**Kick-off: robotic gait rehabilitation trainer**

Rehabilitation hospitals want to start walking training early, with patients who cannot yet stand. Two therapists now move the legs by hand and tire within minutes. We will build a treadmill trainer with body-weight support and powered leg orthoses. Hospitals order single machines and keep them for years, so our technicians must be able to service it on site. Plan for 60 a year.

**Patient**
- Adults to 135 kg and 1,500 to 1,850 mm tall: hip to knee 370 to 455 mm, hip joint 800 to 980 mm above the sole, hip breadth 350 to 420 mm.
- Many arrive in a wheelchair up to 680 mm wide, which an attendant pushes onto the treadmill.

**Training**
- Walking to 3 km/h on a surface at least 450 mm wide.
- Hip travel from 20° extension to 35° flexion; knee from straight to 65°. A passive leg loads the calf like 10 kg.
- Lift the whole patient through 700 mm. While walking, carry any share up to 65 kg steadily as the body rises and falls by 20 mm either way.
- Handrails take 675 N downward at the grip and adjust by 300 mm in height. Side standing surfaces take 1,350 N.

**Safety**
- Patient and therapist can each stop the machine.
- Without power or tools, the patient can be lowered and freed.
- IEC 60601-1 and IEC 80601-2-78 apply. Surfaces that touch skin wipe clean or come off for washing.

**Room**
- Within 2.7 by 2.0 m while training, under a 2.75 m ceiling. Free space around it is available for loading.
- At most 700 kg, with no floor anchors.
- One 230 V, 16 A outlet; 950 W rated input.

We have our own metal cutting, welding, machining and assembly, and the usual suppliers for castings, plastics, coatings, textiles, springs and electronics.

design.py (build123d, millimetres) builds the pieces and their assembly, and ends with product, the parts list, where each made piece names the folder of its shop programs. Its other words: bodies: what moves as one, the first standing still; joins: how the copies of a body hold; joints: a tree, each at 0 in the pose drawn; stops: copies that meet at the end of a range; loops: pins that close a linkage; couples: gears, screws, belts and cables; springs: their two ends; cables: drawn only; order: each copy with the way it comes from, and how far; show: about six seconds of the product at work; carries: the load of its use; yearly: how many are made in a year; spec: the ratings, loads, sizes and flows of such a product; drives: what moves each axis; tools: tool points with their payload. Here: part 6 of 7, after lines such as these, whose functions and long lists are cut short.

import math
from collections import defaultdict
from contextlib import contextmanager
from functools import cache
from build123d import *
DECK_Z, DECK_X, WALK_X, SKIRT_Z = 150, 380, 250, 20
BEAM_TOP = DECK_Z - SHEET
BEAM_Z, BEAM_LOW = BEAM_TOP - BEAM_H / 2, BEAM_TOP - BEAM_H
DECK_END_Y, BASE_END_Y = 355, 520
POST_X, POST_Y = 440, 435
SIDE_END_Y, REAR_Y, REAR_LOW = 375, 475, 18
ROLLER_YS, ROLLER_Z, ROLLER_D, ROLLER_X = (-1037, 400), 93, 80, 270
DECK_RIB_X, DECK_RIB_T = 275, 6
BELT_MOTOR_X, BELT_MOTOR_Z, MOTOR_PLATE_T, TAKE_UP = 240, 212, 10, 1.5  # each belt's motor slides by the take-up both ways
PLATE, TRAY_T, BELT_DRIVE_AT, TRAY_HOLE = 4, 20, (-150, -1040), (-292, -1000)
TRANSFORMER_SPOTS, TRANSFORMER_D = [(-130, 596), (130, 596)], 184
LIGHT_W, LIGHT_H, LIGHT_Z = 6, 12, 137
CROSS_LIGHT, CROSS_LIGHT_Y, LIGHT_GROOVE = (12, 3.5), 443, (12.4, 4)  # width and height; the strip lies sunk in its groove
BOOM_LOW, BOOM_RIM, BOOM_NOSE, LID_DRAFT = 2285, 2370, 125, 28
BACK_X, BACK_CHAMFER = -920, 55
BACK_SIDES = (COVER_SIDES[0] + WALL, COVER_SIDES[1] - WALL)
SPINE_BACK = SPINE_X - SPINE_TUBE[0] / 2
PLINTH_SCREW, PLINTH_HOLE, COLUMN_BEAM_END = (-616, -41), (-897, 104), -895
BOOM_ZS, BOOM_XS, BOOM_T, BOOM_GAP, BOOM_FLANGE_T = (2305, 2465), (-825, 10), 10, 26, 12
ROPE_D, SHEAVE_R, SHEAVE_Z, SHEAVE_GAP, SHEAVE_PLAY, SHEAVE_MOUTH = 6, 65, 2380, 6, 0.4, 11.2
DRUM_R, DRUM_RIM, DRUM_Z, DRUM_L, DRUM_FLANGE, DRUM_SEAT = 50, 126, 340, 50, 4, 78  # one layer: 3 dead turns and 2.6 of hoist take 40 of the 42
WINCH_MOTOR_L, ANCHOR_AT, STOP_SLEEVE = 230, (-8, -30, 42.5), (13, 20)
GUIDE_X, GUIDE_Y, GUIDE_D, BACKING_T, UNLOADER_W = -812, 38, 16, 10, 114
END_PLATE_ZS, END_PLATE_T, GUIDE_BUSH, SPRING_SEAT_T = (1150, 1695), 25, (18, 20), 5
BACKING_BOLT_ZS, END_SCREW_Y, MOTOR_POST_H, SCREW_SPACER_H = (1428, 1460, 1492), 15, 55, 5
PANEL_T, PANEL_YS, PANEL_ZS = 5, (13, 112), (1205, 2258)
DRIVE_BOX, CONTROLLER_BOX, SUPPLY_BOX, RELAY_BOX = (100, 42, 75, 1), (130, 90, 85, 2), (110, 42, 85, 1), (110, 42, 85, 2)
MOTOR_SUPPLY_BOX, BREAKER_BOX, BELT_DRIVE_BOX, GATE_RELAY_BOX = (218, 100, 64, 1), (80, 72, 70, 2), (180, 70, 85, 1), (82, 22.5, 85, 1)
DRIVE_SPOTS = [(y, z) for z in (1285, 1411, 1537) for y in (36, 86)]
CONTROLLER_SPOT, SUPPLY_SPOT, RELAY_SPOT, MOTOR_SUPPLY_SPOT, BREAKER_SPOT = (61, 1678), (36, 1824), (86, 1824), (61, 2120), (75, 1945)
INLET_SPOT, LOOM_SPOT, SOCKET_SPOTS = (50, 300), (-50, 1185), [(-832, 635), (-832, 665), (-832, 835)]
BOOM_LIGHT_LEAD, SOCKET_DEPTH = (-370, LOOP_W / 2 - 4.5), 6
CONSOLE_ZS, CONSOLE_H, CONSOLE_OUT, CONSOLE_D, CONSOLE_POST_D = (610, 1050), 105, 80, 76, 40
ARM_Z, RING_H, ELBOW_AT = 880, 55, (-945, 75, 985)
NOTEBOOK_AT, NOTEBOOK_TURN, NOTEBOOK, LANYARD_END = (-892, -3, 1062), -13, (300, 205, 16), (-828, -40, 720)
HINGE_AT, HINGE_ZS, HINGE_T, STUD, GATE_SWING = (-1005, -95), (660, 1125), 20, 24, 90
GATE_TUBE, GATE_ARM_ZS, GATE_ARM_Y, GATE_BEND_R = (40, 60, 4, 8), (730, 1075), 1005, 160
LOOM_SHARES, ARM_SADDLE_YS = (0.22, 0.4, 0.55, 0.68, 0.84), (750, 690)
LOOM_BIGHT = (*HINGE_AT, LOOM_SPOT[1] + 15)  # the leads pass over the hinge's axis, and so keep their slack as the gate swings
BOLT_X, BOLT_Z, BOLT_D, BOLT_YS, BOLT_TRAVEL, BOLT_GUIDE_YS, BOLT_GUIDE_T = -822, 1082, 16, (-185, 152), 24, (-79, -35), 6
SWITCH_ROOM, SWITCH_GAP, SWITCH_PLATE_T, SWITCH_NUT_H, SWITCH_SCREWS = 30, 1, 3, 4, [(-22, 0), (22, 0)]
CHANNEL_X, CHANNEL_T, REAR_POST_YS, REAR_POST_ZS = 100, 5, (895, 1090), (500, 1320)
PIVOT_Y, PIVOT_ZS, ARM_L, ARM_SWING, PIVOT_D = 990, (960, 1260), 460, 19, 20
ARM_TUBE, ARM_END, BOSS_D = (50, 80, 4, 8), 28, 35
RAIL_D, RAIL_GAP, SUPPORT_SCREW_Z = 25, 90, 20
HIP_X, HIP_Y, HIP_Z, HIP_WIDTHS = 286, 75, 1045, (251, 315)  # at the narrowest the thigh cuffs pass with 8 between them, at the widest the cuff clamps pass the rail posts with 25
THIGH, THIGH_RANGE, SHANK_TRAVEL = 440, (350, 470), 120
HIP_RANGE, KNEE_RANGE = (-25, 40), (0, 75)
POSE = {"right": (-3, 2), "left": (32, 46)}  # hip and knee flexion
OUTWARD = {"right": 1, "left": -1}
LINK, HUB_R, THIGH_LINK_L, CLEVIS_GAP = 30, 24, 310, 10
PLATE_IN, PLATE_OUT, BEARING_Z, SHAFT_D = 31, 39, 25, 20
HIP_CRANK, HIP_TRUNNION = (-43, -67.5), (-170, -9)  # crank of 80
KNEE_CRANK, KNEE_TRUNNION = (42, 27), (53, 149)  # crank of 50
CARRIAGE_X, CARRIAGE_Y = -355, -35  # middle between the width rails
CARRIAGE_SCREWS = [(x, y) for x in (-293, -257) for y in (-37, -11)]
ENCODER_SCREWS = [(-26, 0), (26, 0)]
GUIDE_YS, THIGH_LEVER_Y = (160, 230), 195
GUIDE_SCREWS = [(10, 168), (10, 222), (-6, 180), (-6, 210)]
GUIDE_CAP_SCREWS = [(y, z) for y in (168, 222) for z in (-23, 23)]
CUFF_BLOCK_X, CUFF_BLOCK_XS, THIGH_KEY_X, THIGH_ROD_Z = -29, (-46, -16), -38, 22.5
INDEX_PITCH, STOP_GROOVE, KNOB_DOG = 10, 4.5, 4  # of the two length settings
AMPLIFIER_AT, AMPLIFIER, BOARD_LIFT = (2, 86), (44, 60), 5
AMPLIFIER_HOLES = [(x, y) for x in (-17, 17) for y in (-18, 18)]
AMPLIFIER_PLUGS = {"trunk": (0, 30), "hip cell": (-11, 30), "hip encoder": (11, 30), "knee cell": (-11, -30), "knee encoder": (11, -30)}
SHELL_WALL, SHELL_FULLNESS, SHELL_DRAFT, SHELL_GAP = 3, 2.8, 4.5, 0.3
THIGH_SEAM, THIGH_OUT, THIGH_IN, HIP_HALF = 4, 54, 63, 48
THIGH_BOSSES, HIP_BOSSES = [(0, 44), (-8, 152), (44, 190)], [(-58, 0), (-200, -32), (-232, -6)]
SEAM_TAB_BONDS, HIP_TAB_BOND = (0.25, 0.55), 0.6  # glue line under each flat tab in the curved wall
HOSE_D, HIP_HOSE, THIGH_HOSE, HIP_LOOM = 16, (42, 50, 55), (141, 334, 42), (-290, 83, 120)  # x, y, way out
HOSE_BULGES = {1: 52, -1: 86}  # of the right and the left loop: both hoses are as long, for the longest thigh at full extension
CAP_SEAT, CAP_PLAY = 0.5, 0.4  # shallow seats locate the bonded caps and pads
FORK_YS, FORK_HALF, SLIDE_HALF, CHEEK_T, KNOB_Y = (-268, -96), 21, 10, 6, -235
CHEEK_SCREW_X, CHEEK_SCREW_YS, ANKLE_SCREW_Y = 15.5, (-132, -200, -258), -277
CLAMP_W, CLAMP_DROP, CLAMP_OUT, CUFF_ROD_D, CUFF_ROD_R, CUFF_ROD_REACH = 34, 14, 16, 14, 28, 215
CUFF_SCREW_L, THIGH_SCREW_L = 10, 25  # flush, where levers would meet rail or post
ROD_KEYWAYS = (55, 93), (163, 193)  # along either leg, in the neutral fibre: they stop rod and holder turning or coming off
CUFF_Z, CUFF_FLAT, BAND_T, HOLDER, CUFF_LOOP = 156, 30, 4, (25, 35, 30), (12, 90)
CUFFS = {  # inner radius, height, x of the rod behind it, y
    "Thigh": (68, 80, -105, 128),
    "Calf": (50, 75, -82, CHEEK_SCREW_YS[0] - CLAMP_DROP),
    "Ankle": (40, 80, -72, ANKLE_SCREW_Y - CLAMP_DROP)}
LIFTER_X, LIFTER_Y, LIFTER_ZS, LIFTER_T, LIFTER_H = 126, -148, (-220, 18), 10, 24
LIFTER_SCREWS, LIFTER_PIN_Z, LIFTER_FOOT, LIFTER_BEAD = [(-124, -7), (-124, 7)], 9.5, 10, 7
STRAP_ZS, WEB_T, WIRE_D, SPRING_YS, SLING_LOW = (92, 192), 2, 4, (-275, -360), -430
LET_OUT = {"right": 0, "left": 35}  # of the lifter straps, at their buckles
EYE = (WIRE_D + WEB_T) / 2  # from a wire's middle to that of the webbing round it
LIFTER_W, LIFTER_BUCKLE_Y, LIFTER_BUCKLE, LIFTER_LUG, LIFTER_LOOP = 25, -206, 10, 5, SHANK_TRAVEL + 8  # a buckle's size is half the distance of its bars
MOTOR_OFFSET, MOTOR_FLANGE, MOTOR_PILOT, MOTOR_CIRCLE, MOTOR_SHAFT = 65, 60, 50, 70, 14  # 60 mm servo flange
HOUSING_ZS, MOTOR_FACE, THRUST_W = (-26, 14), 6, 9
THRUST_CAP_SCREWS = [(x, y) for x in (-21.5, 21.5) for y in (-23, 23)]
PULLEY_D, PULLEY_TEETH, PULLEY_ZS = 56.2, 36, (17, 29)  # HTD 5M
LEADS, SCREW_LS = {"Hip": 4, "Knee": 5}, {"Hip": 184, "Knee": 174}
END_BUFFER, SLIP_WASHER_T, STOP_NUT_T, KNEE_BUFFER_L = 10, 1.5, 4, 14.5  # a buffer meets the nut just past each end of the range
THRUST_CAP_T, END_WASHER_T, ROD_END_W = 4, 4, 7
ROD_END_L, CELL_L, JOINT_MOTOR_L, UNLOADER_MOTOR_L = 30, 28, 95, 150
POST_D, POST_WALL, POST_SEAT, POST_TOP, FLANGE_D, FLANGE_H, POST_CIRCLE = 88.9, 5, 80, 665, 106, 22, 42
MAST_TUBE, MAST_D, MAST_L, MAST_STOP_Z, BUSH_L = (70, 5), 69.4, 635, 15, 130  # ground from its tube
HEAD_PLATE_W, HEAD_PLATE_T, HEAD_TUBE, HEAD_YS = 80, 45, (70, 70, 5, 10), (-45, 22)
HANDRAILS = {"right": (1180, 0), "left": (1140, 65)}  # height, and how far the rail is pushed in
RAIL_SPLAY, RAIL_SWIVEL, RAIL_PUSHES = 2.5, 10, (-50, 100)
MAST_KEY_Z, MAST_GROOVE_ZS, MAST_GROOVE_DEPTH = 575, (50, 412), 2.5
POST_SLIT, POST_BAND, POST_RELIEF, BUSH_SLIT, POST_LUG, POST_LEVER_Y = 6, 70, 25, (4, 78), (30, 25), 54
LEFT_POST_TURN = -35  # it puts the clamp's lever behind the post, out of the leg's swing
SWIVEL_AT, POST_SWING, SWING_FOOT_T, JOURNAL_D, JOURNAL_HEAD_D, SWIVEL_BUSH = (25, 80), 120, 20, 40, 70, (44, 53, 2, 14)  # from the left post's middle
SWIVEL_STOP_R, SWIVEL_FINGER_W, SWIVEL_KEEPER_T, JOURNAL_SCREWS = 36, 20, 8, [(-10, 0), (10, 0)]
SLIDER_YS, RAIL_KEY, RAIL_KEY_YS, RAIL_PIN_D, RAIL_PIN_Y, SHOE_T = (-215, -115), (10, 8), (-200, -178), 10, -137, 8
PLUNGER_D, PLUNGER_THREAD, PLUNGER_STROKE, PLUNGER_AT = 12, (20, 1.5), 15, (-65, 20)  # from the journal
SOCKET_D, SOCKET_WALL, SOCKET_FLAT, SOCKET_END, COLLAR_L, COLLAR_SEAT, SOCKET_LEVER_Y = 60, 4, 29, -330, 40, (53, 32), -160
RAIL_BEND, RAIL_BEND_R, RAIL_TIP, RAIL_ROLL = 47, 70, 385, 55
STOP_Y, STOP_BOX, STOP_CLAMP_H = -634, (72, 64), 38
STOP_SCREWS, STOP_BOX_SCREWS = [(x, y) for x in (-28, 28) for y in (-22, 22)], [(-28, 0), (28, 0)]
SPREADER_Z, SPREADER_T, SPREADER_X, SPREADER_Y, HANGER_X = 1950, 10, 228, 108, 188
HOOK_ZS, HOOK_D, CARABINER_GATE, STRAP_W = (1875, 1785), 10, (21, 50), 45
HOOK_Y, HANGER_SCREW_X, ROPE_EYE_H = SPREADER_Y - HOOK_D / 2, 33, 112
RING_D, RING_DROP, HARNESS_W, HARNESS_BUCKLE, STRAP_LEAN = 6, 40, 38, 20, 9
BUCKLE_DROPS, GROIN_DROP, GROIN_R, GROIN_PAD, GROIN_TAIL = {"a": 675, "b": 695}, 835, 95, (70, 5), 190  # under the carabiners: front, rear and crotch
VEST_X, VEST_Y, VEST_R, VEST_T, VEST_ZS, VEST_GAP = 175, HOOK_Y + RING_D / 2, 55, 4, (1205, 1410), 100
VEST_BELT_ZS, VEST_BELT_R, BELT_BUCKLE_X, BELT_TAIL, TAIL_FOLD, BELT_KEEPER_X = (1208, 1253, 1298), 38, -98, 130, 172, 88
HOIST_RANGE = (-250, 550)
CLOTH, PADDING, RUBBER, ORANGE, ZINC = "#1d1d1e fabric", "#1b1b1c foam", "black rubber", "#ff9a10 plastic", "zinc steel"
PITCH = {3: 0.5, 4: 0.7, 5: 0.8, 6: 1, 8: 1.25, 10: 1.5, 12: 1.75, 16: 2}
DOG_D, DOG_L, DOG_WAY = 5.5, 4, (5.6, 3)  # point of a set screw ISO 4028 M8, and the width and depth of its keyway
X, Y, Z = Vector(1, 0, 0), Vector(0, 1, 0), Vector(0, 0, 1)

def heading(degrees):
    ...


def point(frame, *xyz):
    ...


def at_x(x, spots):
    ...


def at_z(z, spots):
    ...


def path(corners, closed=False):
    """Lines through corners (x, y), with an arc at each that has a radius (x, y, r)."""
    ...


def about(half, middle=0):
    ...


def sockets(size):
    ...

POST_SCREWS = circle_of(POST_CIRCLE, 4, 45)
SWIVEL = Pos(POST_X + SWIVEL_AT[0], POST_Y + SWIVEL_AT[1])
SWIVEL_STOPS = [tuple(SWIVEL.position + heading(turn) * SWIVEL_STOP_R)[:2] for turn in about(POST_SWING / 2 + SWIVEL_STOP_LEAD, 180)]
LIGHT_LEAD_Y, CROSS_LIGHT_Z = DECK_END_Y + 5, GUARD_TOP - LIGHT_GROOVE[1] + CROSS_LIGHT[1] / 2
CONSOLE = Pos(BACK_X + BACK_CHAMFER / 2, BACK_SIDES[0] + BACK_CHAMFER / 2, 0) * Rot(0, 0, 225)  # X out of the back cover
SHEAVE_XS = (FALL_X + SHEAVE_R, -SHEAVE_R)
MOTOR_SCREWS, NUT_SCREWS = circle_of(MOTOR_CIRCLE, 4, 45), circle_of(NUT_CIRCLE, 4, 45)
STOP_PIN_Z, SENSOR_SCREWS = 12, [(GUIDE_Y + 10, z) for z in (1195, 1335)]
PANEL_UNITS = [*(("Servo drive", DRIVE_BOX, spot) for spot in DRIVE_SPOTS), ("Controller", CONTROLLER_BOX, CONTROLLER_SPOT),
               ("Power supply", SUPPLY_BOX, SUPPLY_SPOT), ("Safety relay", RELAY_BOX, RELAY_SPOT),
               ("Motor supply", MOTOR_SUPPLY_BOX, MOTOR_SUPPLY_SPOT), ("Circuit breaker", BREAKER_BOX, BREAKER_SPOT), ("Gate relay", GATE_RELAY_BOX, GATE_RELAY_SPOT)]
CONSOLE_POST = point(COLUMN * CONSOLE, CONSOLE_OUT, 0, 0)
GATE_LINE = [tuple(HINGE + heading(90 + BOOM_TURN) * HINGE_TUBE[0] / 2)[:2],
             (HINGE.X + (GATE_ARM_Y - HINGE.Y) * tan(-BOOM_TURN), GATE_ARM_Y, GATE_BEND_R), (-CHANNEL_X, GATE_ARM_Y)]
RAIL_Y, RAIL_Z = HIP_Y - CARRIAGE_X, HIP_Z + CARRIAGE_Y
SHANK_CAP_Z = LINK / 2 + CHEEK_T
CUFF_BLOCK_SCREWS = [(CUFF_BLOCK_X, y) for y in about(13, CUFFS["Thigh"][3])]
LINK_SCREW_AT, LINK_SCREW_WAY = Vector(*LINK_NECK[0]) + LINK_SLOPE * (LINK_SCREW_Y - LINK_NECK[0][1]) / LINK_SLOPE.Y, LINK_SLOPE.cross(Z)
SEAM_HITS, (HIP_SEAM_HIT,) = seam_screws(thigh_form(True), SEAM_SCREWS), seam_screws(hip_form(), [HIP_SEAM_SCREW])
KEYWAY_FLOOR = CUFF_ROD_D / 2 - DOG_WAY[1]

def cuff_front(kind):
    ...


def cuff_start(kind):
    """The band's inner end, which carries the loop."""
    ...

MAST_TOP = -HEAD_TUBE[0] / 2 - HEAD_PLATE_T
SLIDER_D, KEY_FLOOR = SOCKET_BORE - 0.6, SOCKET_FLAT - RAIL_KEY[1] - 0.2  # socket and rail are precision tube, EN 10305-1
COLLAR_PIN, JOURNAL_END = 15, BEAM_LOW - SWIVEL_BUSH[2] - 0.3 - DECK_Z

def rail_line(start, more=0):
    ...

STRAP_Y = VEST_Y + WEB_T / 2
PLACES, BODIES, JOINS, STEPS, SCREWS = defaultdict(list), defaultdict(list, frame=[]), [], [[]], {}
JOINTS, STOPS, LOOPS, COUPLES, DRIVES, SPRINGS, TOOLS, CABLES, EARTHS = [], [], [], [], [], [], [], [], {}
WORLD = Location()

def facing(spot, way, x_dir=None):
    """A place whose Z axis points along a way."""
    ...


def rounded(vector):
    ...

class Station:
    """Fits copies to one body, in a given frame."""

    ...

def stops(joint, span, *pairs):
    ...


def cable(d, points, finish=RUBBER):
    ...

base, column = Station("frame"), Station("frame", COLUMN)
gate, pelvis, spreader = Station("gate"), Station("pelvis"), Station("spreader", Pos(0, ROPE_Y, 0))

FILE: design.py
def fit_drive(name, carrier, link, trunnion, crank, span, way):
    """The ball screw drive between a carrier's trunnions and a link's crank."""
    eye = point(carrier.frame.inverse() * link.frame, *crank, 0)
    tail = Vector(*trunnion) - eye
    housing = carrier.moved(facing(trunnion, tail, tail.cross(Z)), f"{name} drive")
    nut, rotor = housing.moved(body=f"{name} nut"), housing.moved(Pos(MOTOR_OFFSET, 0, 0), f"{name} rotor")
    rod = housing.moved(Pos(0, 0, -tail.length), f"{name} screw")
    low, kind = HOUSING_ZS[0], name.split()[1].capitalize()
    with carrier.group(f"{name} drive", way, 120):
        inner = housing.bearing("Nut", Pos(0, 0, low), -Z, housing.put("Drive housing"), nut.body)
        housing.put("Thrust cap", Pos(0, 0, low), -Z)
        housing.screws("Button", 4, 10, at_z(low - THRUST_CAP_T, THRUST_CAP_SCREWS), -Z)
        pulley = nut.put("Nut pulley", press=inner)
        nut.put("Pulley locknut", facing((0, 0, low), -Z), -Z)
        motor = [housing.copy("Joint motor", Pos(MOTOR_OFFSET, 0, MOTOR_FACE)), rotor.copy("Joint rotor", Pos(0, 0, MOTOR_FACE))]
        housing.step(motor, -Z)
        housing.screws("Button", 5, 16, [(MOTOR_OFFSET + x, y, HOUSING_ZS[1]) for x, y in MOTOR_SCREWS], Z)
        pinion = rotor.put("Motor pulley", clamp=motor[1])
        belt = housing.lay("Drive belt", Pos(0, 0, PULLEY_ZS[0] + 1.5), "threaded")  # endless: it goes on with the motor's pulley
        root = ROD_END_L + CELL_L + STOP_NUT_T
        pair = [nut.copy(f"{kind} ball nut", Pos(0, 0, PULLEY_ZS[1])), rod.copy(f"{kind} ball screw", Pos(0, 0, root))]
        nut.step(pair, Z, 200)
        nut.screws("Cap", 5, 16, at_z(PULLEY_ZS[1] + 10, NUT_SCREWS), Z)
        start, end = root + KNEE_BUFFER_L * (kind == "Knee"), root + SCREW_LS[kind]
        slip = rod.put("Slip washer", Pos(0, 0, end - END_BUFFER - SLIP_WASHER_T))
        rod.put("End buffer", Pos(0, 0, end - END_BUFFER), press=pair[1], glue=slip)
        rod.put("End washer", Pos(0, 0, end))
        rod.screws("Button", 8, 20, [(0, 0, end + END_WASHER_T)], Z)
        slip = rod.put("Slip washer", Pos(0, 0, start + END_BUFFER), -Z)
        rod.put("End buffer", Pos(0, 0, start), -Z, press=pair[1], glue=slip)
        if kind == "Knee":
            rod.put("Knee buffer", Pos(0, 0, root), -Z, press=pair[1])
        rod.put("Stop nut", Pos(0, 0, root - STOP_NUT_T), -Z)
        rod.put("Load cell", Pos(0, 0, ROD_END_L), -Z)
        with rod.group(f"{name} rod end", -Z):
            rod.put("Rod end")
            rod.put("Rod end nut", Pos(0, 0, ROD_END_L - 5))
            for side in (-1, 1):
                rod.put("Eye washer", facing(Y * side * ROD_END_W / 2, Y * side), Y * side, 20)
    lengths = [(Vector(*trunnion) - eye.rotate(Axis.Z, end)).length - tail.length for end in span]
    housing.joint(housing.body, "hinge", carrier.body, (0, 0, 0), Y)
    rod.joint(rod.body, "slide", housing.body, (0, 0, tail.length), -Z, [math.floor(min(lengths)), math.ceil(max(lengths))])
    nut.joint(nut.body, "hinge", housing.body, (0, 0, 0), Z)
    rotor.joint(rotor.body, "hinge", housing.body, (0, 0, 0), Z)
    LOOPS.append({"between": [rod.body, link.body], "at": rod.spot(), "axis": [1, 0, 0]})
    COUPLES.append({"follows": nut.body, "drive": rod.body, "ratio": 360 / LEADS[kind], "between": pair, "unit": True})
    COUPLES.append({"follows": rotor.body, "drive": nut.body, "between": [pinion, pulley], "belt": belt})
    return motor, housing, rod


def fit_joint(name, carrier, link, piece, plates, trunnion, crank, span, side, between):
    """A driven joint, stacked up from the plate on its encoder's side; between() fits what lies between the plates."""
    def plate(s):
        with carrier.group(f"{name} plate {s:+}", Z * s):
            sheet = carrier.put(f"{plates} plate {'right' if s > 0 else 'left'}")
            carrier.put("Trunnion bush", facing((*trunnion, s * PLATE_IN), Z * -s), Z * -s, press=sheet)
            return carrier.bearing("Joint", facing((0, 0, s * BEARING_Z), Z * s), Z * -s, sheet, link.body)

    out = Z * side
    axle = link.moved(facing((0, 0, 0), out, -Y))
    first = plate(side)
    shaft = axle.put("Joint shaft", WORLD, Z, 90, press=first)
    axle.put("Joint spacer", Pos(0, 0, LINK / 2), -Z, 80)
    axle.put("Joint key", WORLD, X, 10)
    arm = link.put(piece, WORLD, -out, 80)
    axle.put("Joint spacer", Pos(0, 0, -BEARING_Z), -Z, 40)
    eye = point(carrier.frame.inverse() * link.frame, *crank, 0)
    drive = fit_drive(name, carrier, link, trunnion, crank, span, Vector(*trunnion) - eye)
    if plates == "Hip":
        link.screws("Button", 6, 16, [(SHAFT_D / 2 + 16, 0, 0)], X)
    link.put("Crank screw", Pos(*crank, -5), Z, 40)
    fitted = between()
    JOINS.append([plate(-side), shaft, "press"])
    axle.put("Shaft locknut", facing((0, 0, -BEARING_Z - 12), -Z), -Z, 20)
    for s in (-1, 1):
        carrier.moved(body=drive[1].body).put("Trunnion screw", facing((*trunnion, s * MOTOR_FLANGE / 2), Z * s), Z * s, 30)
    sensor = carrier.moved(facing((0, 0, side * PLATE_OUT), out, X))
    axle.put("Encoder magnet", Pos(0, 0, BEARING_Z + 15), Z, 20)
    sensor.put("Joint encoder")
    sensor.screws("Button", 3, 6, at_z(2, ENCODER_SCREWS), Z)
    return arm, fitted, drive


def fit_shell(station, piece, side, seam, face, boss, spots, extra=None):
    with station.group(f"{station.body} shell {side:+}", Z * side, 80):
        half = station.put(piece, Pos(0, 0, seam + side * SHELL_GAP))
        for x, y in spots:
            station.put(boss, facing((x, y, side * PLATE_OUT), Z * side), Z * -side, 80, glue=half)
        if extra:
            extra(half)
    station.screws("Button", 3, {HIP_HALF: 16, THIGH_OUT: 20, THIGH_IN: 30}[face], at_z(side * face, spots), Z * side)


def fit_cuff(carrier, kind, out, rod_z, key_x=0):
    """A cuff on its bent rod, pushed into its clamp from behind and keyed there."""
    _, _, x, y = CUFFS[kind]
    station = carrier.moved(body=f"{carrier.body.split()[0]} {kind.lower()} cuff")
    middle = station.moved(Pos(x, y, -out * CUFF_Z))
    cuff = middle.moved(facing((HOLDER[0] / 2, 0, 0), Y * out, X))  # Y points inward
    with station.group(station.body, -X, 140):
        rod = station.put("Long cuff rod" if kind == "Ankle" else "Short cuff rod", facing((x, y, out * rod_z), Y * out, X))
        with cuff.group(f"{station.body} hoop", Y):
            hoop = cuff.put(f"{kind} hoop", WORLD, X, weld=middle.put("Cuff holder"))
            bar = cuff.moved(facing(Vector(*cuff_start(kind)) + X * WIRE_D / 2, Y, X))
            loop = bar.put("Cuff loop", Pos(CUFF_LOOP[0] / 2, 0, 0))
            liner = cuff.lay(f"{kind} band", WORLD, "threaded", glue=hoop, tie=loop)  # on hook-and-loop tape, to be washed
            bar.lay("Cuff tab", WORLD, "threaded", tie=loop, sew=liner)  # band and tab are folded through the loop, not tied
        middle.put("Key screw", facing((0, KEYWAY_FLOOR, 0), Y), Y, 20)  # slackened, it lets the holder slide sideways
    if kind == "Calf":
        middle.put("Cuff tail", Pos(HOLDER[0] / 2 + cuff_front(kind) + WEB_T / 2, 0, 0) * Rot(0, -90 * out, 0), X, 20, sew=liner)
    key = carrier.put("Key screw", facing((key_x, y + KEYWAY_FLOOR + 0.3, out * rod_z), Y), Y, 20)
    span = [key_x - x - end for end in ROD_KEYWAYS[0][::-1]]
    stops(station.body, span, [key, rod], [key, rod])

    def clamp(screw_x):
        lock = carrier.put("Cuff screw", facing((screw_x, y, out * (rod_z + CUFF_ROD_D / 2 + CUFF_SCREW_L)), Z * out), Z * out, 35)
        station.joint(station.body, "slide", carrier.body, (screw_x, y, out * rod_z), X, span, holds_by=[lock, rod])
    return hoop, clamp


def fit_cuff_clamp(station, kind, out, face):
    clamp = station.moved(facing((0, CUFFS[kind][3], out * face), Z * out, X * out))
    clamp.put("Rod collar", facing((out * (FORK_HALF + 1), 0, CLAMP_OUT), X * out), X * out, 20, glue=clamp.put("Cuff clamp"))
    clamp.screws("Cap", 5, 35, [(x, CLAMP_DROP, CLAMP_W - 16) for x in about(CHEEK_SCREW_X)], Z)
    hoop, fit_screw = fit_cuff(station, kind, out, face + CLAMP_OUT)
    fit_screw(0)
    return hoop


def fit_lifter(shank, name):
    out, foot = OUTWARD[name], shank.moved(Pos(0, -LET_OUT[name], 0))
    arm = shank.put("Lifter arm", WORLD, X)
    shank.screws("Cap", 5, 20, at_x(FORK_HALF + LIFTER_FOOT, LIFTER_SCREWS), X)
    shank.step([shank.copy("Lifter pin", facing((LIFTER_X - 8, LIFTER_Y, z), X), press=arm) for z in about(LIFTER_PIN_Z)], X)
    bar = shank.put("Lifter bar", facing((LIFTER_X, LIFTER_Y, 0), X, Z * out), X)
    shank.screws("Cap", 8, 20, [(LIFTER_X + LIFTER_T, LIFTER_Y, 0)], X)
    x, middle, springs = LIFTER_X + LIFTER_T / 2, -out * sum(STRAP_ZS) / 2, []
    # The straps are folded through eyes and buckles, not tied, and the springs stretch with the foot
    for z in STRAP_ZS:
        springs.append(foot.put("Lifter spring", facing((x, SPRING_YS[0], -out * z), Y, X), X))
        lock = shank.put("Lifter buckle", facing((x + 2 * EYE, LIFTER_BUCKLE_Y, -out * z), X, -Z), X)
        shank.lay(f"{name.capitalize()} lifter strap", Pos(x, 0, -out * z), "threaded", tie=[bar, lock, springs[-1]])
    sole = foot.lay("Sole strap", Pos(x, 0, middle) * Rot(0, 90, 0), "threaded", tie=springs)
    sling = foot.lay("Foot sling", Pos(x + EYE, 0, middle) * Rot(0, 90, 0), "threaded", sew=sole)
    foot.lay("Instep pad", Pos(x + EYE + 37 + BAND_T / 2, SPRING_YS[1] - 8, middle) * Rot(0, -90 * out, 0), "threaded", sew=sling)


def fit_leg(name):
    out, (hip_pose, knee_pose) = OUTWARD[name], POSE[name]
    hip = Station(f"{name} hip frame", facing((-out * HIP_X, HIP_Y, HIP_Z), -X, -Y))
    upper = hip.moved(Rot(0, 0, hip_pose), f"{name} thigh link")
    thigh = upper.moved(Pos(0, -THIGH, 0), f"{name} thigh")
    shank = thigh.moved(Rot(0, 0, -knee_pose), f"{name} shank")
    ankle = shank.moved(body=f"{name} shank slide")
    thigh_lock = thigh.moved(facing((0, THIGH_LEVER_Y, out * (LINK / 2 - STOP_GROOVE)), Z * out, -X), f"{name} thigh screw")
    shank_lock = shank.moved(facing((0, KNOB_Y, out * (LINK / 2 - 0.1)), Z * out), f"{name} shank knob")
    hip_span, knee_span = [end - hip_pose for end in HIP_RANGE], [end - knee_pose for end in KNEE_RANGE]
    width_span, thigh_span = [x - HIP_X for x in HIP_WIDTHS], [length - THIGH for length in THIGH_RANGE]

    def carriage():
        with hip.group(f"{name} carriage", Z * -out):
            slider = hip.put("Carriage")
            for y in about(RAIL_GAP / 2, CARRIAGE_Y):
                for s in (-1, 1):
                    hip.put("Carriage bush", facing((CARRIAGE_X, y, s * (PLATE_IN - 21)), Z * s), Z * s, 30, press=slider)
        hip.screws("Button", 8, 20, at_z(out * PLATE_OUT, CARRIAGE_SCREWS), Z * out)
        return slider

    def guide():
        with thigh.group(f"{name} guide", Z * out):
            sleeve_ = thigh.put("Thigh guide")
            thigh.put("Guide cap", Pos(-LINK / 2 - 0.1, 0, 0), -X)
            thigh.screws("Button", 5, 12, at_x(-LINK / 2 - 0.1 - CHEEK_T, GUIDE_CAP_SCREWS), -X)
        thigh.put("Thigh cuff block", WORLD, Z * out)
        guide_screws(-out)
        return sleeve_

    def guide_screws(s):
        thigh.screws("Button", 6, 16, at_z(s * PLATE_OUT, GUIDE_SCREWS), Z * s)
        thigh.screws("Button", 5, 16, at_z(s * PLATE_OUT, CUFF_BLOCK_SCREWS), Z * s)

    seam = [(Vector(spot.X, spot.Y, out * (spot.Z + THIGH_SEAM + SHELL_GAP)), Vector(way.X, way.Y, out * way.Z)) for spot, way in SEAM_HITS]

    def seam_tab(station, half, spot, way, toward, bond):
        station.put("Seam tab", facing(spot - way * (SHELL_WALL + bond), way, way.cross(toward).cross(way)), -way, 20, glue=half)

    def cowl(station, half, hose, z, way):
        station.put("Hose cowl", facing((*hose[:2], z), heading(hose[2]), Z), way, 30, glue=half)

    nose, nose_way = HIP_SEAM_HIT[0] + Z * SHELL_GAP, HIP_SEAM_HIT[1]

    def hip_fittings(half, s):
        hip.put("Hip dome" if s == out else "Hip pad", facing((0, 0, s * (HIP_HALF - CAP_SEAT)), Z * s), Z * s, glue=half)
        if s < 0:
            seam_tab(hip, half, nose, nose_way, Z, HIP_TAB_BOND)
            cowl(hip, half, HIP_HOSE, 0, Z)

    def inner_fittings(half):
        thigh.put("Knee cap", facing((0, 0, -out * (THIGH_IN - CAP_SEAT)), Z * -out), Z * -out, glue=half)
        for (spot, way), bond in zip(seam, SEAM_TAB_BONDS):
            seam_tab(thigh, half, spot, way, Z * out, bond)
        cowl(thigh, half, THIGH_HOSE, out * THIGH_SEAM, Z * out)

    with hip.group(f"{name} hip", Z * out, 125):
        link, slider, hip_drive = fit_joint(f"{name} hip", hip, upper, "Thigh link", "Hip", HIP_TRUNNION, HIP_CRANK, hip_span, out, carriage)
        hip.screws("Button", 8, 20, at_z(-out * PLATE_OUT, CARRIAGE_SCREWS), Z * -out)
        upper.screws("Cap", 5, 8, [LINK_SCREW_AT], LINK_SCREW_WAY)
        for s in (-1, 1):
            fit_shell(hip, f"Hip shell {'right' if s > 0 else 'left'}", s, 0, HIP_HALF, "Hip boss", HIP_BOSSES, lambda half: hip_fittings(half, s))
        hip.screws("Sunk", 3, 10, [nose - nose_way * 0.4], nose_way)
    width_lever = hip.put("Clamp lever", facing((CARRIAGE_X, CARRIAGE_Y + (RAIL_GAP + RAIL_D) / 2, 0), Y, -X), Y, 20)

    with thigh.group(f"{name} knee", -Y, 140):
        _, _, knee_drive = fit_joint(f"{name} knee", thigh, shank, "Shank link", "Thigh", KNEE_TRUNNION, KNEE_CRANK, [-end for end in knee_span], -out, guide)
        guide_screws(out)
        slide = ankle.put("Shank slide", Rot(0, 90 - 90 * out, 0), Z * out)
        for s in (-1, 1):
            shank.put("Shank cheek", Pos(0, 0, s * (LINK + CHEEK_T) / 2), Z * s)
            shank.screws("Button", 5, 12, [(x, y, s * SHANK_CAP_Z) for x in about(CHEEK_SCREW_X) for y in CHEEK_SCREW_YS[s == out:]], Z * s)
        shank_stop, = shank.screws("Button", 6, 10, [(0, KNOB_Y, -out * SHANK_CAP_Z)], Z * -out)
        knob = shank_lock.put("Star knob", WORLD, Z, 20)
        board = thigh.moved(facing((*AMPLIFIER_AT, -out * PLATE_OUT), Z * -out, X * -out))
        board.step([board.copy("Board spacer", Pos(x, y, 0)) for x, y in AMPLIFIER_HOLES], Z, 15)
        board.put("Amplifier board", Pos(0, 0, BOARD_LIFT))
        board.screws("Button", 3, 5, at_z(BOARD_LIFT + 1.6, AMPLIFIER_HOLES), Z)
        fit_shell(thigh, f"{name.capitalize()} thigh inner shell", -out, out * THIGH_SEAM, THIGH_IN, "Thigh inner boss", THIGH_BOSSES, inner_fittings)
        _, fit_cuff_screw = fit_cuff(thigh, "Thigh", out, THIGH_ROD_Z, THIGH_KEY_X)
        fit_shell(thigh, f"{name.capitalize()} thigh outer shell", out, out * THIGH_SEAM, THIGH_OUT, "Thigh outer boss", THIGH_BOSSES)
        for spot, way in seam:
            thigh.screws("Sunk", 3, 10, [spot - way * 0.4], way)
    thigh_stop, = thigh.screws("Cap", 8, 20, [(0, THIGH_LEVER_Y, -out * PLATE_IN)], Z * -out, 60)
    thigh_screw = thigh_lock.put("Thigh screw", Pos(0, 0, -DOG_L))
    fit_cuff_screw(CUFF_BLOCK_X)
    hoop = fit_cuff_clamp(shank, "Calf", out, SHANK_CAP_Z)
    fit_cuff_clamp(ankle, "Ankle", out, LINK / 2 - 0.1)
    fit_lifter(shank, name)

    lifted, number = {"parallelogram": ARM_SWING, "winch": math.degrees(HOIST_RANGE[0] / DRUM_R)}, 1 + (out < 0)
    hip.joint(f"{name} hip width", "slide", "pelvis", (CARRIAGE_X, CARRIAGE_Y, 0), Z * out, width_span, holds_by=[width_lever, "Width rail-2"], after={"winch": lifted["winch"]})
    stops(f"{name} hip width", width_span, [slider, f"Rail support-{number}"], [slider, f"Rail support-{number + 2}"])
    upper.joint(f"{name} hip", "hinge", hip.body, (0, 0, 0), Z, hip_span)
    for lock, carrier, m, turns in ((thigh_lock, thigh, 8, 17), (shank_lock, shank, 6, 7)):
        lock.joint(lock.body, "screw", carrier.body, (0, 0, 0), Z, [0, turns * 360], pitch=PITCH[m], comes_out=True)
    thigh.joint(f"{name} thigh length", "slide", upper.body, (0, THIGH_LEVER_Y, 0), -Y, thigh_span, holds_by=[thigh_screw, link], after=lifted | {thigh_lock.body: 5 * 360})
    stops(f"{name} thigh length", thigh_span, [thigh_stop, link], [thigh_stop, link])
    shank.joint(f"{name} knee", "hinge", thigh.body, (0, 0, 0), -Z, knee_span)
    ankle.joint(f"{name} shank length", "slide", shank.body, (0, KNOB_Y, 0), -Y, [0, SHANK_TRAVEL], holds_by=[knob, slide], after=lifted | {shank_lock.body: 5 * 360})
    stops(f"{name} shank length", (0, SHANK_TRAVEL), [shank_stop, slide], [shank_stop, slide])
    # The levers change over the range: 62 to 80 at the hip (70 at full flexion), 39 to 50 at the knee.
    # Rated is what the motor holds at full flexion, peak what it lifts on the shortest lever
    DRIVES.append({"joint": f"{name} hip", "by": hip_drive[0], "rated": 70, "peak": 166, "speed": 180})
    DRIVES.append({"joint": f"{name} knee", "by": knee_drive[0], "rated": 32, "peak": 84, "speed": 350})
    TOOLS.append({"on": hoop, "at": shank.spot((0, CUFFS["Calf"][3], -out * CUFF_Z)), "payload_kg": 10})
    wire_leg(out, hip, thigh, hip_drive, knee_drive)


def fit_post_tube(post, foot):
    tube = post.put("Post tube", weld=foot)
    for piece, turn in (("Tapped lug", 0), ("Lever lug", 180)):
        post.put(piece, Pos(0, 0, POST_TOP - POST_BAND / 2) * Rot(0, turn, 0), Y, weld=tube)
    return tube


def fit_right_post():
    post = base.moved(Pos(-POST_X, POST_Y, 0))
    with post.group("right post", Z, 100):
        flange = post.put("Post flange", Pos(0, 0, DECK_Z))
        tube = fit_post_tube(post, flange)
    post.screws("Cap", 10, 35, at_z(DECK_Z + FLANGE_H, POST_SCREWS), Z, 550)
    return post, flange, tube


def fit_left_post():
    post, swivel, fixed = Station("left post", Pos(POST_X, POST_Y, 0) * Rot(0, 0, LEFT_POST_TURN)), Station("left post", SWIVEL), base.moved(SWIVEL)
    for number, z, way in ((1, BEAM_LOW, -Z), (2, BEAM_TOP, Z)):
        fixed.put("Swivel bush", facing(Z * z, way), way, 30, press=f"Outrigger plate-{number}")
    journal = swivel.moved(Pos(0, 0, DECK_Z) * Rot(0, 0, 180 - POST_SWING / 2))
    with post.group("left post", Z, 120):
        foot = swivel.put("Swing foot", Pos(0, 0, DECK_Z + FLANGE_H - SWING_FOOT_T))
        journal.put("Post journal", WORLD, -Z, weld=foot)
        tube = fit_post_tube(post, foot)
    under = journal.moved(Pos(0, 0, JOURNAL_END))
    finger = under.put("Swivel keeper", WORLD, -Z, 30)
    under.screws("Cap", 8, 20, at_z(-SWIVEL_KEEPER_T, JOURNAL_SCREWS), -Z)
    heads = base.screws("Cap", 8, 16, at_z(BEAM_LOW, SWIVEL_STOPS), -Z)
    index = swivel.moved(Pos(*PLUNGER_AT, DECK_Z + FLANGE_H))
    knob = index.moved(body="left plunger")
    plunger = [index.copy("Plunger body"), knob.copy("Plunger pin")]
    index.step(plunger, Z, 40)
    knob.joint(knob.body, "slide", post.body, (0, 0, 0), Z, [0, PLUNGER_STROKE], holds_by=plunger)
    swivel.joint(post.body, "hinge", "frame", (0, 0, BEAM_TOP), Z, [0, POST_SWING], holds_by=[plunger[1], "Outrigger plate-2"], after={knob.body: PLUNGER_STROKE})
    stops(post.body, (0, POST_SWING), *([finger, head] for head in heads))
    return post, foot, tube

def fit_handrail(name):
    side, (height, pushed) = -OUTWARD[name], HANDRAILS[name]
    post, foot, tube = fit_left_post() if side > 0 else fit_right_post()
    head = Station(f"{name} rail mast", Pos(side * POST_X, POST_Y, height) * Rot(0, 0, side * RAIL_SPLAY))
    heel = post.moved(Pos(0, 0, height + MAST_TOP - MAST_L) * Rot(0, 0, -side * RAIL_SWIVEL / 2), head.body)
    slider = head.moved(Pos(0, pushed, 0), f"{name} handrail")
    rail, under = slider.moved(Rot(0, -90 - side * RAIL_ROLL, 0)), slider.moved(facing((0, 0, 0), -Z, Y))
    with head.group(head.body, Z, 520):
        mast = heel.put("Rail mast")
        plate = head.put("Head plate", Pos(0, 0, MAST_TOP), weld=mast)
        box = head.put("Rail head", weld=plate)
        socket = head.put("Rail socket", facing((0, 0, 0), Y, Z), -Y, 100, weld=box)
        head.put("Head cap", facing((0, HEAD_YS[1], 0), Y), Y, weld=box)
        bush = post.put("Post bush", Pos(0, 0, POST_TOP), -Z, 320, press=tube)
        catch = heel.screws("Button", 5, 6, [(0, MAST_D / 2, MAST_STOP_Z)], Y)[0]
        head.step([head.copy("Mast spring tube", Pos(0, 0, MAST_TOP)), post.copy("Mast spring rod", Pos(0, 0, DECK_Z + FLANGE_H))], -Z, 720)
    dog = post.put("Key screw", facing((0, MAST_D / 2 - MAST_GROOVE_DEPTH + 0.7, MAST_KEY_Z), Y), Y, 20)
    clamp = post.moved(facing((-POST_LUG[0], POST_LEVER_Y, POST_TOP - POST_BAND / 2), -X, Z))
    clamp.put("Lever washer")
    clamp.put("Post lever", Pos(0, 0, 2.5), Z, 70)
    with rail.group(rail.body, -Y, 330):
        bar = rail.put("Handrail")
        grip = rail.copy(f"{name.capitalize()} rail grip", glue=bar)
        rail.step([grip], along=bar)
        tip = heading(RAIL_BEND - 90)
        rail.put("Rail plug", facing(rail_line(0)[-1], tip), tip, press=bar)
        head.put("Socket collar", facing((0, SOCKET_END, 0), Y, Z), Y, 320, press=socket)
        sleeve_ = slider.put("Socket bush", facing((0, 0, 0), Y, Z), Y, 110)
        slider.put("Rail pin", facing((-25, RAIL_PIN_Y, 0), X), X, press=[sleeve_, bar])
    head.put("Collar pin", facing((0, SOCKET_END + COLLAR_PIN, SOCKET_D / 2 - 0.2), -Z), Z, 20, press=socket)
    key = under.put("Rail key", Pos(0, 0, KEY_FLOOR), Z, 20)
    shoe = under.put("Rail shoe", Pos(0, 0, SOCKET_FLAT), Z, 20)
    rail_lever = under.put("Index lever", facing((SOCKET_LEVER_Y, 0, SOCKET_FLAT + SHOE_T - 20), Z, -X), Z, 25)
    if name == "right":
        stop = head.moved(Pos(0, STOP_Y, 0), rail.body)
        with stop.group("stop station"):
            stop.put("Stop saddle", clamp=bar)
            stop.step([stop.copy(piece, Pos(0, 0, STOP_CLAMP_H + z)) for piece, z in (("Stop box", 0), ("Stop lid", 24), ("Stop button", 44))], Z)
            stop.screws("Cap", 4, 20, at_z(26, STOP_BOX_SCREWS), -Z, 50)
        stop.put("Stop clamp", Rot(0, 180, 0), -Z, clamp=bar)
        stop.screws("Cap", 5, 35, at_z(16 - STOP_CLAMP_H, STOP_SCREWS), -Z, 60)
        wire_stop(stop)
    lowest, reach = DECK_Z + FLANGE_H - (height + MAST_TOP - MAST_L), [pushed - end for end in RAIL_PUSHES[::-1]]
    span = [lowest, lowest + POST_TOP - BUSH_L - DECK_Z - FLANGE_H - MAST_STOP_Z - 4.75]
    swing = sorted((0, side * RAIL_SWIVEL))
    head.joint(f"{name} rail", "turn-slide", post.body, (0, 0, 0), Z, {"slide": span, "turn": swing}, holds_by=[bush, mast])
    stops(f"{name} rail.turn", swing, [dog, mast], [dog, mast])
    stops(f"{name} rail.slide", span, [mast, foot], [catch, bush])
    slider.joint(f"{name} rail reach", "slide", head.body, (0, SOCKET_LEVER_Y, 0), -Y, reach, holds_by=[shoe, socket])
    stops(f"{name} rail reach", reach, [rail_lever, socket], [key, socket])


def fit_console():
    post = column.moved(CONSOLE * Pos(CONSOLE_OUT, 0, 0))
    desk = base.moved(Pos(NOTEBOOK_AT) * Rot(0, 0, NOTEBOOK_TURN))
    arm = base.put("Notebook arm", Pos(CONSOLE_POST + Z * ARM_Z), -X, 120)
    rings = [low - RING_H - 3 for low in CONSOLE_ZS]
    for z in rings:
        post.put("Console ring", Pos(0, 0, z), X, 100)
    post.put("Console post", WORLD, Z, 650, clamp=arm)
    post.screws("Set", 8, 16, [(0, -CONSOLE_POST_D / 2 - 16, z) for z in (*(z + RING_H / 2 for z in rings), *(z + CONSOLE_H / 2 for z in CONSOLE_ZS))], -Y)
    desk.step([desk.copy("Notebook", rests=arm), desk.copy("Notebook display", Pos(0, -3, NOTEBOOK[2] - 3) * Rot(60, 0, 0))], Z)
    desk.put("Pendant", Pos(-NOTEBOOK[0] / 2 - 40, -110, 0), rests=arm)
    clip = base.moved(Pos(LANYARD_END), "clip")
    clip.put("Lanyard clip", WORLD, -Y)
    clip.joint("clip", "hinge", "frame", (0, 0, 0), Y, slack=True)
    wire_console(desk)


def fit_buckle(station, at):
    place = station.moved(at)
    halves = [place.copy(piece) for piece in ("Harness buckle", "Buckle tongue")]
    place.step(halves, Z)
    return halves


def fit_harness():
    """Webbing is folded through rings and buckles, and sewn to itself or jammed there, not tied"""
    top = SPREADER_Z + SPREADER_T
    with spreader.group("spreader", -Y, 900):
        plate = spreader.put("Spreader plate", Pos(0, 0, SPREADER_Z))
        spreader.put("Spreader upper pad", Pos(0, 0, top), glue=plate)
        spreader.step([spreader.copy(piece, Pos(0, 0, top)) for piece in ("Eye bolt", "Rope eye")], Z)
        spreader.put("Eye bolt nut", facing((0, 0, SPREADER_Z), -Z), -Z)
        spreader.put("Spreader lower pad", Pos(0, 0, SPREADER_Z) * Rot(180, 0, 0), -Z, glue=plate)
        straps = []
        for side in (-1, 1):
            loop, buckles = spreader.moved(Pos(side * HANGER_X, 0, HOOK_ZS[1]) * Rot(0, side * STRAP_LEAN, 0)), []
            for kind, turn in (("a", 180), ("b", 0)):
                corner, run = spreader.moved(Pos(side * HANGER_X, 0, 0) * Rot(0, 0, turn) * Pos(0, HOOK_Y, 0)), loop.moved(Rot(0, 0, turn))
                clip = corner.moved(facing((0, 0, sum(HOOK_ZS) / 2), -X, -Y))
                with corner.group(f"hanger {kind} {side:+}", Y):
                    hook = clip.put("Carabiner")
                    sling, ring_ = corner.copy("Hanger", linked=hook), run.copy("Delta ring", facing((0, HOOK_Y, 0), -Y, X), linked=hook)
                    clip.step([sling], along=hook)
                    clip.step([ring_], path=[rounded(Z * 28), rounded(Vector(clip.way(-X)) * 50)])
                    clip.put("Carabiner gate", facing((-CARABINER_GATE[0], 0, 0), Y), X, 15)  # it swings shut
                    corner.put("Hanger bar", Pos(0, 0, top), X, 90)
                corner.screws("Button", 5, 20, [(x, 0, top + HOOK_D) for x in about(HANGER_SCREW_X)], Z)
                lock, tongue = fit_buckle(run, facing((0, STRAP_Y + EYE, -BUCKLE_DROPS[kind]), Y, -X))
                buckles.append(tongue)
                straps.append(run.lay(f"Suspension strap {kind}", WORLD, "threaded", tie=[ring_, lock]))
            loop.put("Groin pad", WORLD, Z, sew=loop.lay("Groin strap", WORLD, "threaded", tie=buckles))
        vest = spreader.lay("Vest", WORLD, "wound", sew=straps)
        front, belts = spreader.moved(facing((0, -VEST_Y, 0), -Y, X)), []
        front.put("Chest flap", sew=vest)
        for z in VEST_BELT_ZS:
            fit_buckle(front, Pos(BELT_BUCKLE_X, z + HARNESS_W / 2, 1.5 * WEB_T + EYE) * Rot(0, 0, 90))
            belts.append(spreader.lay("Vest belt", Pos(0, 0, z), "threaded", sew=[vest, *straps]))
        front.put("Belt keeper", Pos(BELT_KEEPER_X, 0, 2 * WEB_T), sew=belts)
        for side in (-1, 1):
            bar = spreader.moved(facing((side * (VEST_X + 2 * WEB_T + WIRE_D / 2), 20, VEST_BELT_ZS[1]), X * side, -Z))
            bar.lay("Loop strap", WORLD, "threaded", tie=bar.put("Snap hook", Pos(21, 0, 0)), sew=belts[1])
    TOOLS.append({"on": plate, "at": spreader.spot((0, 0, VEST_ZS[0])), "payload_kg": 135})


# ---------------------------------------------------------------- wiring, but for the hoses and the console's cords
MOTOR_LEAD, SIGNAL_LEAD, SENSOR_LEAD, MAINS_LEAD = 6, 4, 3, 7
RISER_X, PALE = BACK_X + 18, "#d6d0c4 plastic"
CONTROLLER, SUPPLY, RELAY, MOTOR_SUPPLY, BREAKER, GATE_RELAY = range(6, 12)  # in PANEL_UNITS, after the six servo drives
DRIVE_CHAIN = [(5, 3), (3, 1), (4, 2), (2, 0)]
PANEL_LINKS = [  # the upper unit and its socket, then the lower
    (BREAKER, 6, RELAY, 11), (BREAKER, 7, RELAY, 10), (BREAKER, 0, SUPPLY, 4), (MOTOR_SUPPLY, 2, RELAY, 9),  # 230 V
    (MOTOR_SUPPLY, 0, 4, 5), (MOTOR_SUPPLY, 1, 5, 5), *((upper, 0, low, 5) for upper, low in DRIVE_CHAIN),  # 48 V
    (CONTROLLER, 0, 4, 4), (CONTROLLER, 6, 5, 4), *((upper, 1, low, 4) for upper, low in DRIVE_CHAIN),  # bus
    (RELAY, 0, 4, 3), (RELAY, 6, 5, 3), (GATE_RELAY, 4, RELAY, 5),  # the stop buttons' torque-off: winch, unloader, and the gate relay's supply and enable
    (GATE_RELAY, 0, 2, 3), (GATE_RELAY, 1, 3, 3), (2, 3, 0, 3), (3, 3, 1, 3),  # the gate relay's torque-off, looped through the four leg drives
    (RELAY, 1, CONTROLLER, 10), (GATE_RELAY, 5, CONTROLLER, 9), (SUPPLY, 1, CONTROLLER, 5)]  # state and trip, 24 V
MOTOR_SOCKET = (MOTOR_OFFSET, 0, MOTOR_FACE - JOINT_MOTOR_L + SOCKET_DEPTH, Z)


def backward(points):
    return [[body, spot, *([-v for v in way] for way in ways)] for body, spot, *ways in points[::-1]]


def beside(points, across, up):
    """The same run, shifted to its place in a bundle."""
    spots = [Vector(p[1]) for p in points]
    runs = [b - a for a, b in zip(spots[:1] + spots, spots[1:] + spots[-1:])]
    return [[p[0], rounded(spot + Z.cross(run).normalized() * across + Z * up), *p[2:]] for p, spot, run in zip(points, spots, runs)]


def coiled(station, spots, d, pitch):
    """The turns of a coiled cord that hangs through some spots."""
    line = Edge.make_spline([Vector(spot) for spot in spots])
    count = 5 * round(line.length / pitch)
    frames = [(line @ (k / count), line % (k / count)) for k in range(count + 1)]
    return station.through(*(tuple(at + (Y + X).cross(way).normalized().rotate(Axis((0, 0, 0), way), 72 * k) * d / 2) for k, (at, way) in enumerate(frames)))


def plug(unit, socket, lane, way):
    """From a socket of a panel unit into a lane behind the units, going up (1) or down (-1)."""
    _, size, (y, z) = PANEL_UNITS[unit]
    along_z, across = sockets(size)[socket]
    y, z = y + across, z + along_z
    return column.through((SPINE_BACK - PANEL_T - size[2] + SOCKET_DEPTH, y, z, -X), (RISER_X, y, z + 24 * way, Z * way),
                          *([(RISER_X, lane, z + 110 * way, Z * way)] if lane is not None else []))


def down_column(lane):
    """Past the hinge brackets and through the plinth."""
    x, y = PLINTH_HOLE[0] + 12 - 8 * lane, PLINTH_HOLE[1] + 4
    return column.through((RISER_X, y - 8 * lane, 1215, -Z), (x + 18, y, 1140, -Z), (x + 18, y, 620, -Z), (x, y, 260, -Z), (x, y, BEAM_TOP - 10, -Z))


def under_frame(lane):
    """From the plinth, under the post beam, to the treadmill's bay."""
    return base.through((-660, 504 + 8 * lane, 42), (-480, 430 + 8 * lane, 36), (TRAY_HOLE[0] - 8 + 8 * lane, 340, 36, -Y))


def gate_loom(out):
    """From the column's grommet over the hinge, along the gate and the lower arm, to a hip."""
    top, arm_top = GATE_ARM_ZS[1] + GATE_TUBE[1] / 2 + 7, PIVOT_ZS[0] + ARM_TUBE[0] / 2 + 7
    line, arm = path(GATE_LINE), Station("lower arm")
    return [*column.through((BACK_X - 4, *LOOM_SPOT, -X), (*LOOM_BIGHT, -X)),
            *gate.through(*((*tuple(line @ share)[:2], top, line % share) for share in LOOM_SHARES), (-CHANNEL_X - 35, REAR_POST_YS[0] - 20, top - 10)),
            *arm.through((-20, 820, arm_top + 25), *((0, y, arm_top, -Y) for y in ARM_SADDLE_YS)),
            *pelvis.through((-out * (CHANNEL_X + 20), 595, RAIL_Z + 55), (-out * 225, 515, RAIL_Z + 150))]


def wire_leg(out, hip, thigh, hip_drive, knee_drive):
    inner, first = -out, 2 * (out < 0)
    top, low = Vector(*HIP_HOSE[:2]), Vector(*THIGH_HOSE[:2], out * THIGH_SEAM)
    leave, enter = heading(HIP_HOSE[2]), heading(THIGH_HOSE[2])
    bulges = hip.through((98, 52, -62)) + thigh.through((176, 362, -62))
    crown = (Vector(bulges[0][1]) + Vector(bulges[1][1])) / 2 + X * HOSE_BULGES[out]
    hose = [*hip.through((*top - leave * 6, leave), (*top + leave * 8, leave)), bulges[0], [thigh.body, rounded(crown)], bulges[1],
            *thigh.through((*low + enter * 8, -enter), (*low - enter * 8, -enter))]
    cable(HOSE_D, hose)
    board = thigh.moved(facing((*AMPLIFIER_AT, inner * (PLATE_OUT + BOARD_LIFT + 1.6)), Z * inner, X * inner))

    def board_plug(name):
        x, y = AMPLIFIER_PLUGS[name]
        return board.through((x, y, 3, Y * -y))

    def to_hip(unit, socket, lane):
        rise = column.through((RISER_X + 4, LOOM_SPOT[0] - 6.5 * lane, LOOM_SPOT[1] + 22 + 6.5 * (out < 0), -Z))
        return [*plug(unit, socket, None, -1), *rise, *beside(gate_loom(out), 6.5 * lane, 6.5 * (out < 0)),
                *hip.through(*((x, y, -6.3 * lane) for x, y in ((-345, 125), HIP_LOOM[:2], (-255, 72), (-215, 90), (-165, 100), (-115, 90), (-62, 66))))]

    cable(MOTOR_LEAD, to_hip(first, 2, -1) + hip.through((-36, 32, 0, -Y)) + hip_drive[1].through(MOTOR_SOCKET))
    cable(MOTOR_LEAD, to_hip(first + 1, 2, 0) + hip.through((8, 37, 0, X)) + hose
          + thigh.through((116, 285, inner * 12), (112, 200, inner * 42), (109, 55, inner * 42, -Y), (108, 31, inner * 21)) + knee_drive[1].through(MOTOR_SOCKET))
    cable(SIGNAL_LEAD, to_hip(CONTROLLER, 1 + first // 2, 1) + hip.through((8, 37, -5, X)) + hose
          + thigh.through((95, 270, inner * 35), (25, 205, inner * 50)) + board_plug("trunk"))
    for start, name in ((hip_drive[2].through((12.5, 0, ROD_END_L + CELL_L / 2, X)) + hip.through((-55, -12, inner * 20), (-32, 22, inner * 19)), "hip cell"),
                        (hip.through((0, 22, out * 43, Y), (-2, 45, out * 30), (0, 46, out * 12)), "hip encoder")):
        x = AMPLIFIER_AT[0] + inner * AMPLIFIER_PLUGS[name][0]
        cable(SENSOR_LEAD, start + hip.through((18, 36, 0, X)) + hose + thigh.through((90, 272, inner * 32), (20 + x / 2, 200, inner * 50), (12 + x / 2, 150, inner * 50)) + board_plug(name))
    x = AMPLIFIER_AT[0] + inner * AMPLIFIER_PLUGS["knee cell"][0]
    cable(SENSOR_LEAD, knee_drive[2].through((0, out * 12.5, ROD_END_L + CELL_L / 2, Y * out)) + thigh.through((46, 55, inner * 48), (28, 22, inner * 53), (x, 32, inner * 53)) + board_plug("knee cell"))
    x = AMPLIFIER_AT[0] + inner * AMPLIFIER_PLUGS["knee encoder"][0]
    cable(SENSOR_LEAD, thigh.through((x, math.sqrt(22 ** 2 - x ** 2), inner * 45, Y)) + board_plug("knee encoder"))
    cable(5, hip.through((10, 62, inner * 22, Y)) + spreader.through((inner * (VEST_X + 6), 20, VEST_BELT_ZS[1] - 44, Z)), CLOTH)  # elastic tether
    cable(5, hip.through((14, 100, inner * 38), (22, 74, 0), (42, 54, out * 30), (66, 14, out * 38), (70, -60, out * 38)), CLOTH)  # and its tail


def panel_socket(number):
    x, z = SOCKET_SPOTS[number]
    return column.through((x, BACK_SIDES[0] - 32, z, Y))


def wire_stop(stop):
    lead = stop.through((0, STOP_BOX[1] / 2 + 2, STOP_CLAMP_H + 12, Y), (-26, 62, -15, -Z))
    cable(SIGNAL_LEAD, lead + coiled(base, [(-491, -165, 1105), (-574, -80, 974), (-679, 10, 828), (-799, 90, 671)], 13, 11) + panel_socket(1), PALE)


def wire_console(desk):
    side = NOTEBOOK[0] / 2
    pendant = desk.through((-side - 40, -180, 12, -Y), (-side - 40, -235, -40, -Z)) + base.through((-1060, -120, 760))
    cable(SIGNAL_LEAD, pendant + coiled(base, [(-985, -50, 712), (-894, 20, 692), (-845, 90, 674), (-830, 140, 648)], 13, 11) + panel_socket(0), PALE)
    lead = desk.through((side, -50, 8, X)) + base.through((-740, -40, 1025), (-822, -10, 975), (-902, -10, 965), (-1000, 10, 800), (-916, 60, 594), (-860, 110, 570),
                                                          (-800, 160, 625), (-812, 175, 770))
    cable(5, lead + panel_socket(2))
    cable(SENSOR_LEAD, base.through((-850, -60, NOTEBOOK_AT[2] - 4, -Z)) + coiled(base, [(-830, -40, 951), Vector(LANYARD_END) + Z * 12], 14, 9) + Station("clip").through((*LANYARD_END, -Z)))  # lanyard of the patient's clip


def wire_frame():
    inlet = (BACK_X + 45, *INLET_SPOT)
    cable(MAINS_LEAD, column.through((BACK_X - 50, INLET_SPOT[0] - 9, INLET_SPOT[1], -X)) + base.through((-915, 575, 150), (-1020, 720, 4), (-1276, 935, 4), (-1500, 930, 4)))
    low, high = backward(EARTHS["low"]), backward(EARTHS["high"])
    outlet, loom = column.through((-885, 25, LOOM_SPOT[1] - 7), (RISER_X + 8, LOOM_SPOT[0] + 25, LOOM_SPOT[1])), beside(gate_loom(1), 9, 3.2)
    down = column.through((-850, 60, 235), (PLINTH_HOLE[0] - 8, PLINTH_HOLE[1] - 7, BEAM_TOP + 10, -Z))
    x, y = TRAY_HOLE[0] - 10, TRAY_HOLE[1]
    for run in (column.through((inlet[0], inlet[1] - 15, inlet[2], X)) + EARTHS["inlet"], low + EARTHS["winch"], high + EARTHS["hinge"],
                high + column.through((-880, 20, 1200), (-888, -10, 1275, Z)) + EARTHS["panel"],
                low + down + base.through((-670, 510, 112, X), (-380, 512, 106, X), (-300, 514, 102, X), (-245, 560, 90)) + EARTHS["shelf"],
                low + down + under_frame(0) + base.through((x, y + 50, 36, -Y), (x, y, 90, Z), (x, y, 180, Z)) + EARTHS["tray"], backward(EARTHS["tray"]) + EARTHS["hood"],
                high + outlet + loom[:7] + EARTHS["gate"], backward(EARTHS["gate"]) + loom[7:-1] + EARTHS["pelvis"]):
        cable(SENSOR_LEAD, run, "#9ab520 plastic")

    def winding(number, turn):
        return base.through((*tuple(Vector(*TRANSFORMER_SPOTS[number]) + heading(turn) * TRANSFORMER_D / 2)[:2], REAR_LOW + 34, -heading(turn)))

    cable(MAINS_LEAD, column.through((*inlet, X), (-850, 80, 255), (PLINTH_HOLE[0], PLINTH_HOLE[1] - 7, BEAM_TOP + 10, -Z))
          + base.through((-670, 504, 100, X), (-380, 505, 96, X), (-262, 512, 80, X)) + winding(0, 205))
    cable(MAINS_LEAD, plug(BREAKER, 11, 108, -1) + down_column(0) + base.through((-660, 512, 90, X), (-380, 513, 90, X), (-255, 520, 72, X)) + winding(0, 215))
    for turn, y in ((25, 534), (35, 516)):  # the second transformer's primary and secondary join the first's leads
        cable(MAINS_LEAD, backward(winding(0, -turn)) + base.through((0, y, REAR_LOW + 34, X)) + winding(1, 180 + turn))
    bay = base.moved(Pos(*BELT_DRIVE_AT, DECK_Z + TRAY_T + BELT_DRIVE_BOX[2] - SOCKET_DEPTH))
    for lane, (d, unit, socket) in enumerate(((MAINS_LEAD, RELAY, 7), (SIGNAL_LEAD, CONTROLLER, 7), (SENSOR_LEAD, GATE_RELAY, 3)), 1):
        x = TRAY_HOLE[0] - 10 + 7 * lane
        cable(d, plug(unit, socket, 108 - 8 * lane, -1) + down_column(lane) + under_frame(lane)
              + base.through((x, TRAY_HOLE[1] + 50, 36, -Y), (x, TRAY_HOLE[1], 90, Z), (x, TRAY_HOLE[1], 215, Z), (x + 40, -1030, 278))
              + bay.through((*sockets(BELT_DRIVE_BOX)[lane - 1], 0, -Z)))
    cable(MAINS_LEAD, bay.through((*sockets(BELT_DRIVE_BOX)[5], 0, Z), (98, -10, 26, X))
          + base.through((-36, ROLLER_YS[0], BELT_MOTOR_Z + 22), (BELT_MOTOR_X - 250, ROLLER_YS[0], BELT_MOTOR_Z, X)))
    strip_x, strip_z = WALK_X + LIGHT_W / 2, LIGHT_Z + LIGHT_H / 2
    feed = plug(SUPPLY, 0, 88, -1) + down_column(2.5) + under_frame(2.5)[:2]
    for side in (-1, 1):
        cable(SENSOR_LEAD, feed + base.through((side * 292 - 20, LIGHT_LEAD_Y, 36, X), (side * 292, LIGHT_LEAD_Y, 56, Z), (side * 292, LIGHT_LEAD_Y, 126, Z),
                                               (side * DECK_RIB_X, LIGHT_LEAD_Y, strip_z, X * -side), (side * (strip_x + 3), DECK_END_Y + 2, strip_z), (side * strip_x, DECK_END_Y - 10, strip_z, -Y)))
    cable(SENSOR_LEAD, feed + base.through((-310, 430, 36, X), (-290, 436, 56, Z), (-290, CROSS_LIGHT_Y, 116, Z), *((-x, CROSS_LIGHT_Y, CROSS_LIGHT_Z, X) for x in (DECK_RIB_X, WALK_X))))
    cable(SENSOR_LEAD, plug(SUPPLY, 5, 92, 1) + column.through((RISER_X, 92, 2260, Z), (-830, 90, 2335, X), (-450, 70, 2335, X), (*BOOM_LIGHT_LEAD, BOOM_LOW + 15, -Z), (*BOOM_LIGHT_LEAD, BOOM_LOW, -Z)))
    cable(SENSOR_LEAD, plug(CONTROLLER, 11, 112, 1) + column.through((RISER_X, 98, 2270, Z), (-830, 92, 2345, X), (-120, 80, 2365, X), (SHEAVE_XS[1], BOOM_GAP / 2 + BOOM_T + 24, SHEAVE_Z, -Y)))
    lane, gap_z, x = PANEL_YS[0] + 9, (DRIVE_SPOTS[2][1] + DRIVE_SPOTS[4][1]) / 2, SPINE_BACK - BACKING_T - 6  # between two rows of drives, clear of the rope
    cable(SENSOR_LEAD, plug(CONTROLLER, 3, lane, -1) + column.through((RISER_X + 30, lane, gap_z, X), (x - 24, lane, gap_z, X), (x, 0, gap_z - 12),
                                                                      (x, SENSOR_SCREWS[1][0] - SHEAVE_R + 4, SENSOR_SCREWS[1][1] - 5, -Z)))
    cable(MOTOR_LEAD, plug(4, 2, -40, -1) + column.through((-884, -90, 1230, -Z), (-884, -90, 1000, -Z),
                                                           *((SPINE_BACK - 42, -DRUM_R - 62, DRUM_Z + WINCH_MOTOR_L + rise, -Z) for rise in (160, 0))))
    tail = END_PLATE_ZS[1] + END_PLATE_T + MOTOR_POST_H + UNLOADER_MOTOR_L
    cable(MOTOR_LEAD, plug(5, 2, 20, 1) + column.through((RISER_X, -50, tail + 10, Z), (-860, -SHEAVE_R, tail + 55, X), (GUIDE_X, -SHEAVE_R, tail - SOCKET_DEPTH, -Z)))
    for upper, leaves, lower, enters in PANEL_LINKS:
        cable(5, plug(upper, leaves, None, -1) + backward(plug(lower, enters, None, 1)))
    cable(SIGNAL_LEAD, plug(RELAY, 3, None, 1)[:1] + column.through((RISER_X + 12, 52, RELAY_SPOT[1] + sockets(RELAY_BOX)[3][0], -Y)) + backward(plug(SUPPLY, 3, None, 1)[:1]))
    for k, (number, unit, socket) in enumerate(((0, CONTROLLER, 8), (0, RELAY, 4), (1, RELAY, 2), (2, CONTROLLER, 4))):  # pendant's up and down, its stop, stop button, notebook
        (x, z), lane = SOCKET_SPOTS[number], (RISER_X + 6 * (k // 2), -86 - 6 * (k % 2))
        cable(SIGNAL_LEAD, plug(unit, socket, None, -1) + column.through((*lane, 1400, -Z), (*lane, z + 130, -Z), (x - 25, -105, z + 22), (x, BACK_SIDES[0] + 9, z, -Y)))
    tail, swinging = BOLT_YS[1] + SWITCH_GAP + 40, column.moved(body="gate")
    cable(SENSOR_LEAD, plug(GATE_RELAY, 2, None, -1) + column.through((RISER_X + 4, LOOM_SPOT[0], LOOM_SPOT[1] + 14, -Z), (BACK_X - 4, LOOM_SPOT[0], LOOM_SPOT[1] - 8, -X))
          + column.through((*HINGE_AT, LOOM_BIGHT[2] - 8, -X)) + swinging.through((HINGE_AT[0] - 25, HINGE_AT[1] + 130, LOOM_SPOT[1] - 8), (HINGE_AT[0] + 50, tail, BOLT_Z + 40), (BOLT_X - 30, tail + 30, BOLT_Z, X), (BOLT_X, tail, BOLT_Z, -Y)))
